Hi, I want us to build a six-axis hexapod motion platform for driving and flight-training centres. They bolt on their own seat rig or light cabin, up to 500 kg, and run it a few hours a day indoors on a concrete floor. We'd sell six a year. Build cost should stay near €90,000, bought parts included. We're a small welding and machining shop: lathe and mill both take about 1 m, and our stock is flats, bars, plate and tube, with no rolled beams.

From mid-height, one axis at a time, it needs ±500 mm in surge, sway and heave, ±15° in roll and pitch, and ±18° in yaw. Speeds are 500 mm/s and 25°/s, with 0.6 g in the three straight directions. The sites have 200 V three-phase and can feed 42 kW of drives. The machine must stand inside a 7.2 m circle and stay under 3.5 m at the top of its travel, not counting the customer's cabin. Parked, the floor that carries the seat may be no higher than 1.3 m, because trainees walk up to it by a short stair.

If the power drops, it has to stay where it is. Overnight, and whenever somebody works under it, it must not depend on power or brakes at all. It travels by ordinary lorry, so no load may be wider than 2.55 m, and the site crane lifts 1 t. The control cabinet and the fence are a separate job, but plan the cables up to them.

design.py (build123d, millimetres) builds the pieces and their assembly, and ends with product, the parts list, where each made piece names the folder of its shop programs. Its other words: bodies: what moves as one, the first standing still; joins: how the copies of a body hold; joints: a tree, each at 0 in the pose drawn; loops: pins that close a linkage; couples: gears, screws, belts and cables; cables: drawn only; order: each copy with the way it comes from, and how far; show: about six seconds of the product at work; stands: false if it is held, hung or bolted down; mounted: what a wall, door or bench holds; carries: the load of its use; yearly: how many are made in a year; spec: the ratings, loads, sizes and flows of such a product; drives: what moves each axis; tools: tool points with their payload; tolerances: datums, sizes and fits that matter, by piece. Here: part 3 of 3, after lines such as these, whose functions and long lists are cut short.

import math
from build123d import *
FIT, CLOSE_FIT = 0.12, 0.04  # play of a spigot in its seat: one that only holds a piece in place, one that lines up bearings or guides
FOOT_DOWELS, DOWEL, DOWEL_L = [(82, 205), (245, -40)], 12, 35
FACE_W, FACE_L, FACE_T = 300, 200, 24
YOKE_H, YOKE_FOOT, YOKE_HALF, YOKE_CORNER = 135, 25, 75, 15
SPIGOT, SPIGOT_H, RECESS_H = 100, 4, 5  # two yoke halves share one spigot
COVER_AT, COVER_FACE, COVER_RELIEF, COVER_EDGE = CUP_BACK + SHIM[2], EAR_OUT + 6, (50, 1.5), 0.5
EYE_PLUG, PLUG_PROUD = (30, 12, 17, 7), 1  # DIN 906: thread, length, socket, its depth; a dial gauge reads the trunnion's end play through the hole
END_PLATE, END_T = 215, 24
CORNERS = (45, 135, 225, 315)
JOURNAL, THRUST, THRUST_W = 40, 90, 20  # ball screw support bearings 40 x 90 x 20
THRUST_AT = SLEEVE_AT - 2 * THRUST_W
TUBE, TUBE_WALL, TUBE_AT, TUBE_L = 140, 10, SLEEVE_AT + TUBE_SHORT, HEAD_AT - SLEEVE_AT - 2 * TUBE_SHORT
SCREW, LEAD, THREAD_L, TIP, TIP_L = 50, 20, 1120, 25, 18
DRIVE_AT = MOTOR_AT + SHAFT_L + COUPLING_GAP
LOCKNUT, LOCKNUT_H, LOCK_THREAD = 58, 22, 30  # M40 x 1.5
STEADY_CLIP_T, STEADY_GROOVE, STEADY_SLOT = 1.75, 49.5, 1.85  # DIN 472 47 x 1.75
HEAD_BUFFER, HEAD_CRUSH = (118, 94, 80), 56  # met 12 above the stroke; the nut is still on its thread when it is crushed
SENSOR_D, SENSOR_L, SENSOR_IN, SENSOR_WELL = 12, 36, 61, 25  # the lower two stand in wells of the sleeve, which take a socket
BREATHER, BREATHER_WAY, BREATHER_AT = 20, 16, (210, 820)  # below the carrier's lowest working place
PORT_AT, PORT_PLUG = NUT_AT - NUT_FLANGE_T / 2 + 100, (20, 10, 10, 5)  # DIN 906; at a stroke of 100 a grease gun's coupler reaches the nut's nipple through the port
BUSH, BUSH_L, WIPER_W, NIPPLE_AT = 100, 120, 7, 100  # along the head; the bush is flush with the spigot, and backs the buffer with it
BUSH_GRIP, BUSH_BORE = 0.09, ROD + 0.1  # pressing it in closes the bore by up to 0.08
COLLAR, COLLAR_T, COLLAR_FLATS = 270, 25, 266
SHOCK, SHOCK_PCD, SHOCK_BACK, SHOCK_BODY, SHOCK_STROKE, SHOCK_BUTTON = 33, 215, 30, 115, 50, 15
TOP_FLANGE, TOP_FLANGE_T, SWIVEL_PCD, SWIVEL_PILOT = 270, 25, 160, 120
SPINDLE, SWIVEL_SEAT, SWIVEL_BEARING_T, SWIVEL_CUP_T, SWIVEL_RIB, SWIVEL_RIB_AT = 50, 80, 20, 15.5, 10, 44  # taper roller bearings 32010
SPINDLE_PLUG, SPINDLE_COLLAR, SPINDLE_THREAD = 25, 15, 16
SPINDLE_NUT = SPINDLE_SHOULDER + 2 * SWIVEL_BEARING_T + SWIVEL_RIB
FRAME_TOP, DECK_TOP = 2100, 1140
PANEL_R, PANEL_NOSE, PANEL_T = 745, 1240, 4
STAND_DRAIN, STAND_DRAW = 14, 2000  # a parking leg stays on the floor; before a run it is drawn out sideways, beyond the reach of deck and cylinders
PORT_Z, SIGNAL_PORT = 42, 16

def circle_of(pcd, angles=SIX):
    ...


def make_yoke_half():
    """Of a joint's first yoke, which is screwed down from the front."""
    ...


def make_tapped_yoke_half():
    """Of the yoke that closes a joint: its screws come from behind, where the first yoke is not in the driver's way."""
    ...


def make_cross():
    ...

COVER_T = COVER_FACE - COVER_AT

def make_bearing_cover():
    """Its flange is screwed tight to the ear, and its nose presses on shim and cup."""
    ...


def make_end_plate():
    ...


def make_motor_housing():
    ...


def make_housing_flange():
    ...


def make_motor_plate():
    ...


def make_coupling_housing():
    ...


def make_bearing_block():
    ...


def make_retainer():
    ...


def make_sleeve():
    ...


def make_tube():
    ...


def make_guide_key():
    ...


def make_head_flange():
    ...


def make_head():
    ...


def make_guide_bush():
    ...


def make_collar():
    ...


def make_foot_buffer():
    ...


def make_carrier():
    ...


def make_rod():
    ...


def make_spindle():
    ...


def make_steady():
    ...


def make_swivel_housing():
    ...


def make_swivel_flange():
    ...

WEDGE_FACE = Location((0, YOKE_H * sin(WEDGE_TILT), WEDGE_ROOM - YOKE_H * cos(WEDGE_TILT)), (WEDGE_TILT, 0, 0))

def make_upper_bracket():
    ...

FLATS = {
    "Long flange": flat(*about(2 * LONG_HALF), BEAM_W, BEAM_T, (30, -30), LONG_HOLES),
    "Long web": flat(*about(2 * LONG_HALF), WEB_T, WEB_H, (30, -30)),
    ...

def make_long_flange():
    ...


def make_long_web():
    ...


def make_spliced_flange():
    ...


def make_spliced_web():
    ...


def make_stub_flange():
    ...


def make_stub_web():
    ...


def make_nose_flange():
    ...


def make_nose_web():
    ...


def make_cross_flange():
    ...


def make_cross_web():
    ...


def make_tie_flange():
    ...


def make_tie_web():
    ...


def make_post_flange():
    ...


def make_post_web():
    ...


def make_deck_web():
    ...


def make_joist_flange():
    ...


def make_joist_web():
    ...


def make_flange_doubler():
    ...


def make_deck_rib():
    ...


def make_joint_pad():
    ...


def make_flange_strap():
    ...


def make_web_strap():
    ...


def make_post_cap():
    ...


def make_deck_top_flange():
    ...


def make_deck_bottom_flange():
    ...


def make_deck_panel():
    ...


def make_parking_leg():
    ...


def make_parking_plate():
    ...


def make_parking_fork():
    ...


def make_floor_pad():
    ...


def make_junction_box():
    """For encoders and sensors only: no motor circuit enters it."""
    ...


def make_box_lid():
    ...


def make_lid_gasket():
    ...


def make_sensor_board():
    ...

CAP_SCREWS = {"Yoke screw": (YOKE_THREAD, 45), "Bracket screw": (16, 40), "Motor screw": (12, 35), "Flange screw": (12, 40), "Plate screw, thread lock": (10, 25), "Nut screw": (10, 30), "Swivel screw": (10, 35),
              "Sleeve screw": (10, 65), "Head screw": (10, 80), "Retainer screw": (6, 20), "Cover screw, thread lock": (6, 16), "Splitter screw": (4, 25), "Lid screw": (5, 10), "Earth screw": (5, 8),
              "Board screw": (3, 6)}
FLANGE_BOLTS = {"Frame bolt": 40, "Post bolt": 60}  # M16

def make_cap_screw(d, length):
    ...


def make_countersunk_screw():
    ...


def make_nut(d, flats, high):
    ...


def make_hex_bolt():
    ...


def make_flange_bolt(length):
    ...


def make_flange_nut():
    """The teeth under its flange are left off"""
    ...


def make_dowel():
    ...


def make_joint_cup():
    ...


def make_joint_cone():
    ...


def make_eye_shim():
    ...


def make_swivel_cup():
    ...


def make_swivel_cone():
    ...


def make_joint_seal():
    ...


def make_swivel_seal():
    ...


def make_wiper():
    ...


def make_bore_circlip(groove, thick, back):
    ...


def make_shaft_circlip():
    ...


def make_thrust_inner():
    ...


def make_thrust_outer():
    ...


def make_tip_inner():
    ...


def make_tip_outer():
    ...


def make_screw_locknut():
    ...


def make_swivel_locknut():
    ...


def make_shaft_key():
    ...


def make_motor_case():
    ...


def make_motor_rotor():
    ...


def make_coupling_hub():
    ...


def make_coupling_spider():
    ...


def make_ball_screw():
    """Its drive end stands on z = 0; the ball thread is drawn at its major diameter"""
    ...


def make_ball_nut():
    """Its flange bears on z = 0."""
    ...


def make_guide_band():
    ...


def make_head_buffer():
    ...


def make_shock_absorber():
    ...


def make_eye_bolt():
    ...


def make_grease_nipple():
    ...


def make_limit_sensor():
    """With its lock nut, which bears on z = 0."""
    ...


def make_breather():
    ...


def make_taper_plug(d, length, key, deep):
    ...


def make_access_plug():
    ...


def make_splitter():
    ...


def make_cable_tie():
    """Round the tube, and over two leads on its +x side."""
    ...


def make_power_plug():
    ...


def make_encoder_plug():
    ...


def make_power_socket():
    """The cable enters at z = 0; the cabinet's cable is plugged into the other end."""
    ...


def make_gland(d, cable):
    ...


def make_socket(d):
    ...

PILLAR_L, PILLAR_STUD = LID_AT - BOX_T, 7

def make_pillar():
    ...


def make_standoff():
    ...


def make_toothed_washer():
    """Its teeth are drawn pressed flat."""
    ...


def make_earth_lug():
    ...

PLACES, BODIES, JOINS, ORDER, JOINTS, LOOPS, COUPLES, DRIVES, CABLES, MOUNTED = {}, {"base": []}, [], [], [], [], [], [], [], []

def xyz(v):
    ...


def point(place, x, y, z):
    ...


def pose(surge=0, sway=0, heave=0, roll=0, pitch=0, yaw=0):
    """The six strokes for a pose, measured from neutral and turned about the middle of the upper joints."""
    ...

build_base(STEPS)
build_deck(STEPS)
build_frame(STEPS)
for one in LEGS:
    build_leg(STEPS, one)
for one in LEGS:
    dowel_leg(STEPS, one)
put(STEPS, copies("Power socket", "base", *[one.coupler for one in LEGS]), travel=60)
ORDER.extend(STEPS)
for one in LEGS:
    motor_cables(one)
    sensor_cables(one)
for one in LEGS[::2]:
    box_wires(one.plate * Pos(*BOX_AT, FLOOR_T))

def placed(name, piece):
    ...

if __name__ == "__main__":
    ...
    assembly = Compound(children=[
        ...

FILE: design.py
        *placed("Dowel", make_dowel()),  # Dowel
        *placed("Bracket screw", make_cap_screw(*CAP_SCREWS["Bracket screw"])),  # Bracket screw
        *placed("Junction box", make_junction_box()),  # Junction box
        *placed("Board standoff", make_standoff()),  # Board standoff
        *placed("Sensor board", make_sensor_board()),  # Sensor board
        *placed("Board screw", make_cap_screw(*CAP_SCREWS["Board screw"])),  # Board screw
        *placed("Signal gland", make_gland(SIGNAL_PORT, 10)),  # Signal gland
        *placed("Signal port nut", make_nut(SIGNAL_PORT, 19, 2.8)),  # Signal port nut
        *placed("Power socket", make_power_socket()),  # Power socket
        *placed("Signal socket", make_socket(SIGNAL_PORT)),  # Signal socket
        *placed("Box pillar", make_pillar()),  # Box pillar
        *placed("Earth lug", make_earth_lug()),  # Earth lug
        *placed("Toothed washer", make_toothed_washer()),  # Toothed washer
        *placed("Earth screw", make_cap_screw(*CAP_SCREWS["Earth screw"])),  # Earth screw
        *placed("Earth nut", make_nut(5, 8, 4.7)),  # Earth nut
        *placed("Box lid", make_box_lid()),  # Box lid
        *placed("Lid gasket", make_lid_gasket()),  # Lid gasket
        *placed("Lid screw", make_cap_screw(*CAP_SCREWS["Lid screw"])),  # Lid screw
        *placed("Floor pad", make_floor_pad()),  # Floor pad
        *placed("Deck bottom flange", make_deck_bottom_flange()),  # Deck bottom flange
        *placed("Deck web", make_deck_web()),  # Deck web
        *placed("Deck top flange", make_deck_top_flange()),  # Deck top flange
        *placed("Deck rib", make_deck_rib()),  # Deck rib
        *placed("Joist flange", make_joist_flange()),  # Joist flange
        *placed("Joist web", make_joist_web()),  # Joist web
        *placed("Post flange", make_post_flange()),  # Post flange
        *placed("Post web", make_post_web()),  # Post web
        *placed("Post cap", make_post_cap()),  # Post cap
        *placed("Deck panel", make_deck_panel()),  # Deck panel
        *placed("Parking plate", make_parking_plate()),  # Parking plate
        *placed("Parking leg", make_parking_leg()),  # Parking leg
        *placed("Parking fork", make_parking_fork()),  # Parking fork
        *placed("Parking bolt", make_hex_bolt()),  # Parking bolt
        *placed("Frame bolt", make_flange_bolt(FLANGE_BOLTS["Frame bolt"])),  # Frame bolt
        *placed("Post bolt", make_flange_bolt(FLANGE_BOLTS["Post bolt"])),  # Post bolt
        *placed("Frame nut", make_flange_nut()),  # Frame nut
        *placed("Ball screw", make_ball_screw()),  # Ball screw
        *placed("Ball nut", make_ball_nut()),  # Ball nut
        *placed("Steady", make_steady()),  # Steady
        *placed("Steady bearing outer ring", make_tip_outer()),  # Steady bearing outer ring
        *placed("Steady bearing inner ring", make_tip_inner()),  # Steady bearing inner ring
        *placed("Steady circlip", make_bore_circlip(STEADY_GROOVE, STEADY_CLIP_T, 4.4)),  # Steady circlip
        *placed("Tip circlip", make_shaft_circlip()),  # Tip circlip
        *placed("Carrier", make_carrier()),  # Carrier
        *placed("Rod", make_rod()),  # Rod
        *placed("Spindle", make_spindle()),  # Spindle
        *placed("Guide band", make_guide_band()),  # Guide band
        *placed("Nut screw", make_cap_screw(*CAP_SCREWS["Nut screw"])),  # Nut screw
        *placed("Bearing block", make_bearing_block()),  # Bearing block
        *placed("Thrust bearing outer ring", make_thrust_outer()),  # Thrust bearing outer ring
        *placed("Thrust bearing inner ring", make_thrust_inner()),  # Thrust bearing inner ring
        *placed("Retainer", make_retainer()),  # Retainer
        *placed("Retainer screw", make_cap_screw(*CAP_SCREWS["Retainer screw"])),  # Retainer screw
        *placed("Foot buffer", make_foot_buffer()),  # Foot buffer
        *placed("Screw locknut", make_screw_locknut()),  # Screw locknut
        *placed("Shaft key", make_shaft_key()),  # Shaft key
        *placed("Coupling hub", make_coupling_hub()),  # Coupling hub
        *placed("Coupling spider", make_coupling_spider()),  # Coupling spider
        *placed("Tube", make_tube()),  # Tube
        *placed("Sleeve", make_sleeve()),  # Sleeve
        *placed("Head flange", make_head_flange()),  # Head flange
        *placed("Guide key", make_guide_key()),  # Guide key
        *placed("Key screw", make_countersunk_screw()),  # Key screw
        *placed("Limit sensor", make_limit_sensor()),  # Limit sensor
        *placed("Breather", make_breather()),  # Breather
        *placed("Port plug", make_taper_plug(*PORT_PLUG)),  # Port plug
        *placed("Sensor splitter", make_splitter()),  # Sensor splitter
        *placed("Splitter screw", make_cap_screw(*CAP_SCREWS["Splitter screw"])),  # Splitter screw
        *placed("Cable tie", make_cable_tie()),  # Cable tie
        *placed("Head", make_head()),  # Head
        *placed("Guide bush", make_guide_bush()),  # Guide bush
        *placed("Rod wiper", make_wiper()),  # Rod wiper
        *placed("Head buffer", make_head_buffer()),  # Head buffer
        *placed("Collar", make_collar()),  # Collar
        *placed("Head screw", make_cap_screw(*CAP_SCREWS["Head screw"])),  # Head screw
        *placed("Grease nipple", make_grease_nipple()),  # Grease nipple
        *placed("Shock absorber", make_shock_absorber()),  # Shock absorber
        *placed("Shock locknut", make_nut(SHOCK, 38, 7)),  # Shock locknut
        *placed("Eye bolt", make_eye_bolt()),  # Eye bolt
        *placed("Coupling housing", make_coupling_housing()),  # Coupling housing
        *placed("Motor plate", make_motor_plate()),  # Motor plate
        *placed("Plate screw, thread lock", make_cap_screw(*CAP_SCREWS["Plate screw, thread lock"])),  # Plate screw, thread lock
        *placed("Sleeve screw", make_cap_screw(*CAP_SCREWS["Sleeve screw"])),  # Sleeve screw
        *placed("Servo motor", make_motor_case()),  # Servo motor
        *placed("Servo motor rotor", make_motor_rotor()),  # Servo motor rotor
        *placed("Motor screw", make_cap_screw(*CAP_SCREWS["Motor screw"])),  # Motor screw
        *placed("Access plug", make_access_plug()),  # Access plug
        *placed("Motor housing", make_motor_housing()),  # Motor housing
        *placed("End plate", make_end_plate()),  # End plate
        *placed("Housing flange", make_housing_flange()),  # Housing flange
        *placed("Flange screw", make_cap_screw(*CAP_SCREWS["Flange screw"])),  # Flange screw
        *placed("Power plug", make_power_plug()),  # Power plug
        *placed("Encoder plug", make_encoder_plug()),  # Encoder plug
        *placed("Swivel housing", make_swivel_housing()),  # Swivel housing
        *placed("Swivel bearing outer ring", make_swivel_cup()),  # Swivel bearing outer ring
        *placed("Swivel bearing inner ring", make_swivel_cone()),  # Swivel bearing inner ring
        *placed("Swivel seal", make_swivel_seal()),  # Swivel seal
        *placed("Swivel locknut", make_swivel_locknut()),  # Swivel locknut
        *placed("Swivel flange", make_swivel_flange()),  # Swivel flange
        *placed("Swivel screw", make_cap_screw(*CAP_SCREWS["Swivel screw"])),  # Swivel screw
        *placed("Cross", make_cross()),  # Cross
        *placed("Yoke half", make_yoke_half()),  # Yoke half
        *placed("Tapped yoke half", make_tapped_yoke_half()),  # Tapped yoke half
        *placed("Joint seal", make_joint_seal()),  # Joint seal
        *placed("Joint bearing outer ring", make_joint_cup()),  # Joint bearing outer ring
        *placed("Joint bearing inner ring", make_joint_cone()),  # Joint bearing inner ring
        *placed("Bearing cover", make_bearing_cover()),  # Bearing cover
        *placed("Eye shim", make_eye_shim()),  # Eye shim
        *placed("Cover screw, thread lock", make_cap_screw(*CAP_SCREWS["Cover screw, thread lock"])),  # Cover screw, thread lock
        *placed("Eye plug", make_taper_plug(*EYE_PLUG)),  # Eye plug
        *placed("Yoke screw", make_cap_screw(*CAP_SCREWS["Yoke screw"])),  # Yoke screw
        *placed("Upper bracket", make_upper_bracket()),  # Upper bracket
        *placed("Long flange", make_long_flange()),  # Long flange
        *placed("Long web", make_long_web()),  # Long web
        *placed("Spliced flange", make_spliced_flange()),  # Spliced flange
        *placed("Spliced web", make_spliced_web()),  # Spliced web
        *placed("Stub flange", make_stub_flange()),  # Stub flange
        *placed("Stub web", make_stub_web()),  # Stub web
        *placed("Nose flange", make_nose_flange()),  # Nose flange
        *placed("Nose web", make_nose_web()),  # Nose web
        *placed("Cross flange", make_cross_flange()),  # Cross flange
        *placed("Cross web", make_cross_web()),  # Cross web
        *placed("Tie flange", make_tie_flange()),  # Tie flange
        *placed("Tie web", make_tie_web()),  # Tie web
        *placed("Flange doubler", make_flange_doubler()),  # Flange doubler
        *placed("Joint pad", make_joint_pad()),  # Joint pad
        *placed("Web strap", make_web_strap()),  # Web strap
        *placed("Flange strap", make_flange_strap()),  # Flange strap
    ])

BLACK, BLUE, BRIGHT = "#1b1b20 paint", "#33364a paint", "bright steel"
S235, S355, C45 = "mild steel S235", "structural steel S355", "steel C45"
MADE = {
    "Floor plate": (S235, "#3a3b3a paint"), "Base plate": (S355, "#2c2c2e paint"), "Floor pad": ("plywood", "plywood"),
    "Bracket foot": (S355, BLACK), "Gusset": (S235, BLACK), "Bracket face": (S355, BLACK), "Upper bracket": (S355, BLACK),
    "Yoke half": (C45, BLACK), "Tapped yoke half": (C45, BLACK), "Cross": ("alloy steel 42CrMo4", "blackened steel"), "Bearing cover": (C45, "blackened steel"),
    "End plate": (S355, BLACK), "Motor housing": (S235, BLACK), "Housing flange": (S355, BLACK), "Motor plate": (S355, BLACK),
    "Coupling housing": (S355, BLACK), "Bearing block": (C45, BLACK), "Retainer": (C45, "blackened steel"),
    "Sleeve": (S355, BLACK), "Tube": (S355, BLACK), "Head flange": (S355, BLACK), "Guide key": ("brass C360", "brass"),
    "Head": (C45, BLACK), "Guide bush": ("phosphor bronze", "bronze"), "Collar": (S235, BLACK),
    "Foot buffer": ("rubber NBR", "black rubber"), "Joint pad": (S355, BLUE),
    "Carrier": (S355, BRIGHT), "Rod": (S355, "chrome"), "Spindle": (S355, BRIGHT), "Steady": ("acetal (POM)", "white plastic"),
    "Swivel housing": ("aluminium 6061-T6", BLACK), "Swivel flange": (C45, BLACK),
    **{name: (S235, BLUE) for name in (*FLATS, "Flange strap", "Web strap", "Post cap", "Deck top flange", "Deck bottom flange", "Deck panel", "Parking leg", "Parking plate", "Parking fork")},
    "Junction box": ("steel DC01", "#d9d8d2 paint"), "Box lid": ("steel DC01", "#d9d8d2 paint"), "Lid gasket": ("foam", "black rubber"), "Sensor board": ("FR4", "green"),
}


def thread(male, d, pitch, start, end):
    return {"male": male, "d": d, "pitch": pitch, "from": [0, 0, start], "to": [0, 0, end]}


def unit(name, material, finish, grams, *threads):
    return {"bought": name, "material": material, "finish": finish, "grams": grams, **({"threads": list(threads)} if threads else {})}


SERVO = "AC servo motor 7 kW 200 V, 180 frame, 33 N m rated to 2000 rpm, 80 N m peak, 3000 rpm at most, with 24 V spring brake 44 N m, thermal switch and 20 bit multi-turn absolute encoder"
BALL_SCREW = f"ground ball screw and nut {SCREW} x {LEAD}, thread {THREAD_L} long, 75 kN"
JOINT_BEARING, SWIVEL_BEARING = "taper roller bearing 32007, 35 x 62 x 18", "taper roller bearing 32010, 50 x 80 x 20"
THRUST_BEARING, TIP_BEARING = "sealed 60 degree angular contact ball screw support bearing 40 x 90 x 20", "deep groove ball bearing 6005-2RS, 25 x 47 x 12"
RACE, DARK = ("bearing steel 100Cr6", "ground steel"), "blackened steel"
BOUGHT = {
    "Servo motor": unit(SERVO, "aluminium", "black paint", 24500), "Servo motor rotor": unit(SERVO, "steel", BRIGHT, 7500),
    "Ball screw": unit(BALL_SCREW, "bearing steel", BRIGHT, 17000, thread(True, JOURNAL, 1.5, THRUST_AT - LOCK_THREAD - DRIVE_AT, THRUST_AT - DRIVE_AT)),
    "Ball nut": unit(BALL_SCREW, "bearing steel", "grey steel", 2700),
    "Screw locknut": unit("precision locknut M40 x 1.5 with locking screws", "steel", DARK, 220, thread(False, JOURNAL, 1.5, 0, LOCKNUT_H)),
    "Swivel locknut": unit("precision locknut M50 x 1.5 with locking screws", "steel", DARK, 190, thread(False, SPINDLE, 1.5, 0, 14)),
    "Coupling hub": unit("backlash-free jaw coupling size 38, clamp hub with M8 screw, bore 35 with keyway", "steel", BRIGHT, 1500),
    "Coupling spider": unit("jaw coupling spider size 38, polyurethane 98 Shore A, 325 N m", "TPU", "red plastic", 50),
    "Shaft key": unit("parallel key DIN6885 A 10 x 8 x 32", "steel C45", BRIGHT, 19),
    "Thrust bearing outer ring": unit(THRUST_BEARING, *RACE, 470), "Thrust bearing inner ring": unit(THRUST_BEARING, *RACE, 200),
    "Steady bearing outer ring": unit(TIP_BEARING, *RACE, 52), "Steady bearing inner ring": unit(TIP_BEARING, *RACE, 27),
    "Joint bearing outer ring": unit(JOINT_BEARING, *RACE, 70), "Joint bearing inner ring": unit(JOINT_BEARING, *RACE, 155),
    "Swivel bearing outer ring": unit(SWIVEL_BEARING, *RACE, 115), "Swivel bearing inner ring": unit(SWIVEL_BEARING, *RACE, 255),
    "Joint seal": unit("rotary shaft seal 45 x 62 x 8, type A, nbr", "rubber", "black rubber", 25),
    "Swivel seal": unit("rotary shaft seal 80 x 100 x 10, type A, nbr", "rubber", "black rubber", 60),
    "Rod wiper": unit("metal-cased rod wiper 90 x 100 x 7, nbr", "rubber", "black rubber", 30),
    "Eye shim": unit("shim ring 50 x 62 x 1, steel, DIN 988", "steel", BRIGHT, 8),
    "Eye plug": unit("taper screw plug DIN906 M30x1.5, steel, hexagon socket 17", "steel", "zinc steel", 48, thread(True, EYE_PLUG[0], 1.5, -EYE_PLUG[1], 0)),
    "Steady circlip": unit("bore circlip DIN 472 47 x 1.75, groove 49.5 x 1.85", "spring steel", "blackened spring steel", 7),
    "Tip circlip": unit("shaft circlip DIN 471 25 x 1.2, groove 23.9 x 1.3", "spring steel", "blackened spring steel", 2),
    "Guide band": {**unit("split piston guide tape 25 x 1.5 for a 120 bore, bronze-filled PTFE", "PTFE", "brown plastic", 40), "flexible": True},
    "Head buffer": unit(f"buffer ring 118 x 94 x 80, microcellular polyurethane 0.65 g/cm3, 600 J in {HEAD_CRUSH} of travel", "foam", "#c9b27c plastic", 210),
    "Shock absorber": unit(f"hydraulic shock absorber M33 x 1.5, stroke {SHOCK_STROKE}, 330 J, with polyurethane button", "steel", "chrome", 900, thread(True, SHOCK, 1.5, -COLLAR_T - SHOCK_BACK, SHOCK_BODY)),
    "Shock locknut": unit("hex lock nut M33x1.5, 38 across flats, 7 high", "steel", "zinc steel", 22, thread(False, SHOCK, 1.5, 0, 7)),
    "Eye bolt": unit("eye bolt DIN580 M10, 230 kg, steel C15E, zinc-plated", "forged steel C15E", "zinc steel", 100, thread(True, 10, 1.5, -17, 0)),
    "Grease nipple": unit("straight cone-headed grease nipple with M8 x 1 thread, 9 across flats", "zinc steel", "zinc steel", 4, thread(True, 8, 1, -5.5, 0)),
    "Limit sensor": unit("inductive limit sensor M12 x 1, 4 mm, 24 V PNP normally closed, with lock nut and plug lead", "brass", "nickel", 30, thread(True, SENSOR_D, 1, SENSOR_IN - TUBE / 2, 0)),

    "Breather": unit("sintered bronze breather M20 x 1.5", "brass", "brass", 36, thread(True, BREATHER, 1.5, -10, 0)),
    "Port plug": unit("taper screw plug DIN906 M20x1.5, steel, hexagon socket 10", "steel", "zinc steel", 19, thread(True, PORT_PLUG[0], 1.5, -PORT_PLUG[1], 0)),
    "Access plug": unit("rubber blanking plug for a 22 hole", "rubber", "black rubber", 5),
    "Sensor splitter": unit("moulded sensor splitter, 4 ports, 24 V, with trunk lead", "PA6", "black plastic", 70),
    "Cable tie": unit("cable tie 7.6 x 500, nylon, 540 N", "PA6", "black plastic", 6),
    "Power plug": unit("keyed circular motor plug size M40, 4 power and 2 brake contacts, 630 V 75 A, with cable clamp", "aluminium", "dark grey paint", 300),
    "Encoder plug": unit("keyed circular encoder plug, 10 contacts, with cable clamp", "aluminium", "dark grey paint", 70),
    "Signal gland": unit("one-piece push-in cable gland M16 x 1.5 for cable to 10, PA6", "PA6", "light grey plastic", 8, thread(True, SIGNAL_PORT, 1.5, -10, 0)),
    "Power socket": unit("keyed cable coupler socket size M40, 4 power and 2 brake contacts, 630 V 75 A, IP67, with cable clamp", "zinc", "black paint", 480),
    "Signal socket": unit("keyed panel socket M16 x 1.5, 12 signal contacts, 30 V 1.5 A", "brass", "nickel", 21, thread(True, SIGNAL_PORT, 1.5, -15, 0)),
    "Signal port nut": unit("hex lock nut M16x1.5, 19 across flats, 2.8 high", "brass", "nickel", 3, thread(False, SIGNAL_PORT, 1.5, 0, 2.8)),
    "Box pillar": unit("hexagon standoff M5, male and female, cut to length", "steel", "zinc steel", 31, thread(True, 5, 0.8, -PILLAR_STUD, 0), thread(False, 5, 0.8, PILLAR_L, PILLAR_L - 12)),
    "Base anchor": unit("bonded floor anchor M20 x 225 with nut and washer", "steel", DARK, 220),
    "Floor anchor": unit("bonded floor anchor M20 x 205 with nut and washer", "steel", DARK, 160),
    "Earth lug": unit("crimp ring terminal M5 for 2.5 mm2, tinned", "copper", "tin", 2), "Earth nut": {"bought": "ISO4032 M5", "finish": "zinc steel"},
    "Toothed washer": unit("toothed lock washer DIN 6797 A 5.3 x 10 x 0.6", "spring steel", "zinc steel", 0.2),
    "Board standoff": {"bought": "STANDOFF M3x8"}, "Dowel": {"bought": f"ISO2338 {DOWEL}x{DOWEL_L}"},
    "Parking bolt": {"bought": "ISO4017 M16x40 8.8", "finish": "zinc steel"},
    **{name: unit(f"hex flange bolt M16 x {length}, class 8.8, black zinc plated, DIN 6921", "steel, class 8.8", DARK, round(60 + 1.35 * length), thread(True, 16, 2, -length, -4)) for name, length in FLANGE_BOLTS.items()},
    "Frame nut": unit("serrated flange nut M16, class 8, black zinc plated, DIN 6923", "steel, class 8", DARK, 52, thread(False, 16, 2, 0, 16)),
    "Key screw": {"bought": "ISO10642 M6x20", "finish": DARK},
    **{name: {"bought": f"ISO4762 M{d}x{length}" + " 10.9" * (d >= 10), "finish": DARK} for name, (d, length) in CAP_SCREWS.items()},
}
PIECES = {**{name: {"folder": name.lower().replace(" ", "_"), "material": material, "finish": finish} for name, (material, finish) in MADE.items()}, **BOUGHT}
PIECES["Collar"]["threads"] = [{**thread(False, SHOCK, 1.5, 0, 0), "from": [x, y, 0], "to": [x, y, COLLAR_T]} for x, y in circle_of(SHOCK_PCD, CORNERS)]
PIECES["Bearing cover"]["threads"] = [thread(False, EYE_PLUG[0], 1.5, COVER_RELIEF[1], COVER_T)]
PIECES["Spindle"]["threads"] = [thread(True, SPINDLE, 1.5, SPINDLE_NUT, SPINDLE_NUT + SPINDLE_THREAD)]

SEATS = {"Bracket face": Pos(0, 0, FACE_T), "End plate": Pos(0, 0, END_T), "Swivel flange": Pos(0, 0, TOP_FLANGE_T), "Upper bracket": WEDGE_FACE}
TOLERANCES = {
    "Head": {"features": [{"at": [BUSH / 2, 0, BUSH_L / 2], "size": "H7"}]},
    "Guide bush": {"features": [{"at": [(BUSH + BUSH_GRIP) / 2, 0, BUSH_L / 2], "size": "h7"}, {"at": [BUSH_BORE / 2, 0, BUSH_L / 2], "size": "H7"}]},
    **{name: {"features": [{"at": xyz(point(face, SPIGOT / 2, 0, -RECESS_H / 2)), "size": "H8"}]} for name, face in SEATS.items()},
    **{name: {"features": [{"at": [(SPIGOT - CLOSE_FIT) / 2, 0, -YOKE_H - SPIGOT_H / 2], "size": "h8"}]} for name in ("Yoke half", "Tapped yoke half")},
    "together": [["Base plate", "Bracket foot"], ["Joint pad", "Upper bracket"]],  # the dowel holes are reamed through both, once the joint centres are surveyed
}

product = {
    "name": "Six-axis hexapod motion platform",
    "yearly": 6,
    "pieces": PIECES,
    "bodies": BODIES,
    "joins": JOINS,
    "joints": JOINTS,
    "loops": LOOPS,
    "couples": COUPLES,
    "drives": DRIVES,
    "tools": [{"on": "Deck panel-1", "at": [0, 1, DECK_TOP + PANEL_T], "payload_kg": 500}],  # the payload is bolted to the deck here, or to the frame above it
    # Electrics. The breaker with its earth-leakage trip, six fused servo amplifiers with braking resistors, the contactors and the 24 V supply stand in a cabinet of their own:
    # the cables end at the six power sockets and at the sockets of the three junction boxes.
    #   200 V three-phase, 27 A rated and 70 A for 3 s, from each amplifier: power socket (75 A), power cable (4 x 6 mm2 with earth, 2 x 1 mm2), power plug (75 A), motor.
    #   24 V, 1.2 A, from each amplifier's brake output: the power cable's two thin cores, brake coil. Springs close the brake without it.
    #   5 V, 0.2 A, from each amplifier's encoder input: signal socket, shielded encoder cable, encoder plug, absolute encoder and thermal switch.
    #   24 V, 0.2 A a box, from the cabinet's supply: middle socket, trunk, sensor board (fuse, lamps), sensor cable, splitter, leads, four limit sensors a leg.
    #   The inner two sensors warn the controller of the stroke's end. The outer two, the fence's door and the stop buttons on cabinet and desk
    #   go to the safety relay: the amplifiers brake, then the contactors and the brakes drop. The frame moves only inside that fence.
    #   After the door has been open, the drives give only level heave at 10 mm/s, with their pull limited to 1 kN, until all six lower warning sensors have switched.
    #   Those lie 50 below the parked height: with any parking leg in place the frame can't get there, and no run is released.
    #   Earth: from each power socket through the power cable to motor and leg; from the trunk by a wire of its own to box and floor plate; a second wire takes the lid.
    "cables": CABLES,
    "order": ORDER,
    "tolerances": TOLERANCES,
    "stands": False,
    "mounted": MOUNTED,
    "carries": [{"on": ["Deck panel-1", "Deck panel-2"], "newtons": 5000}],
    "spec": {"grams": 3400000, "volts": 200, "watts": 42000},
    "show": [{"move": {f"parking leg {k + 1}": STAND_DRAW for k in range(3)}, "seconds": 0.9}, {"move": pose(), "seconds": 1.4}, {"move": pose(surge=200, pitch=-6), "seconds": 0.7},
             {"move": pose(sway=200, roll=6), "seconds": 0.8}, {"move": pose(yaw=10), "seconds": 0.9}, {"move": pose(heave=200), "seconds": 0.8}, {"move": pose(heave=-200), "seconds": 1.1}],
}
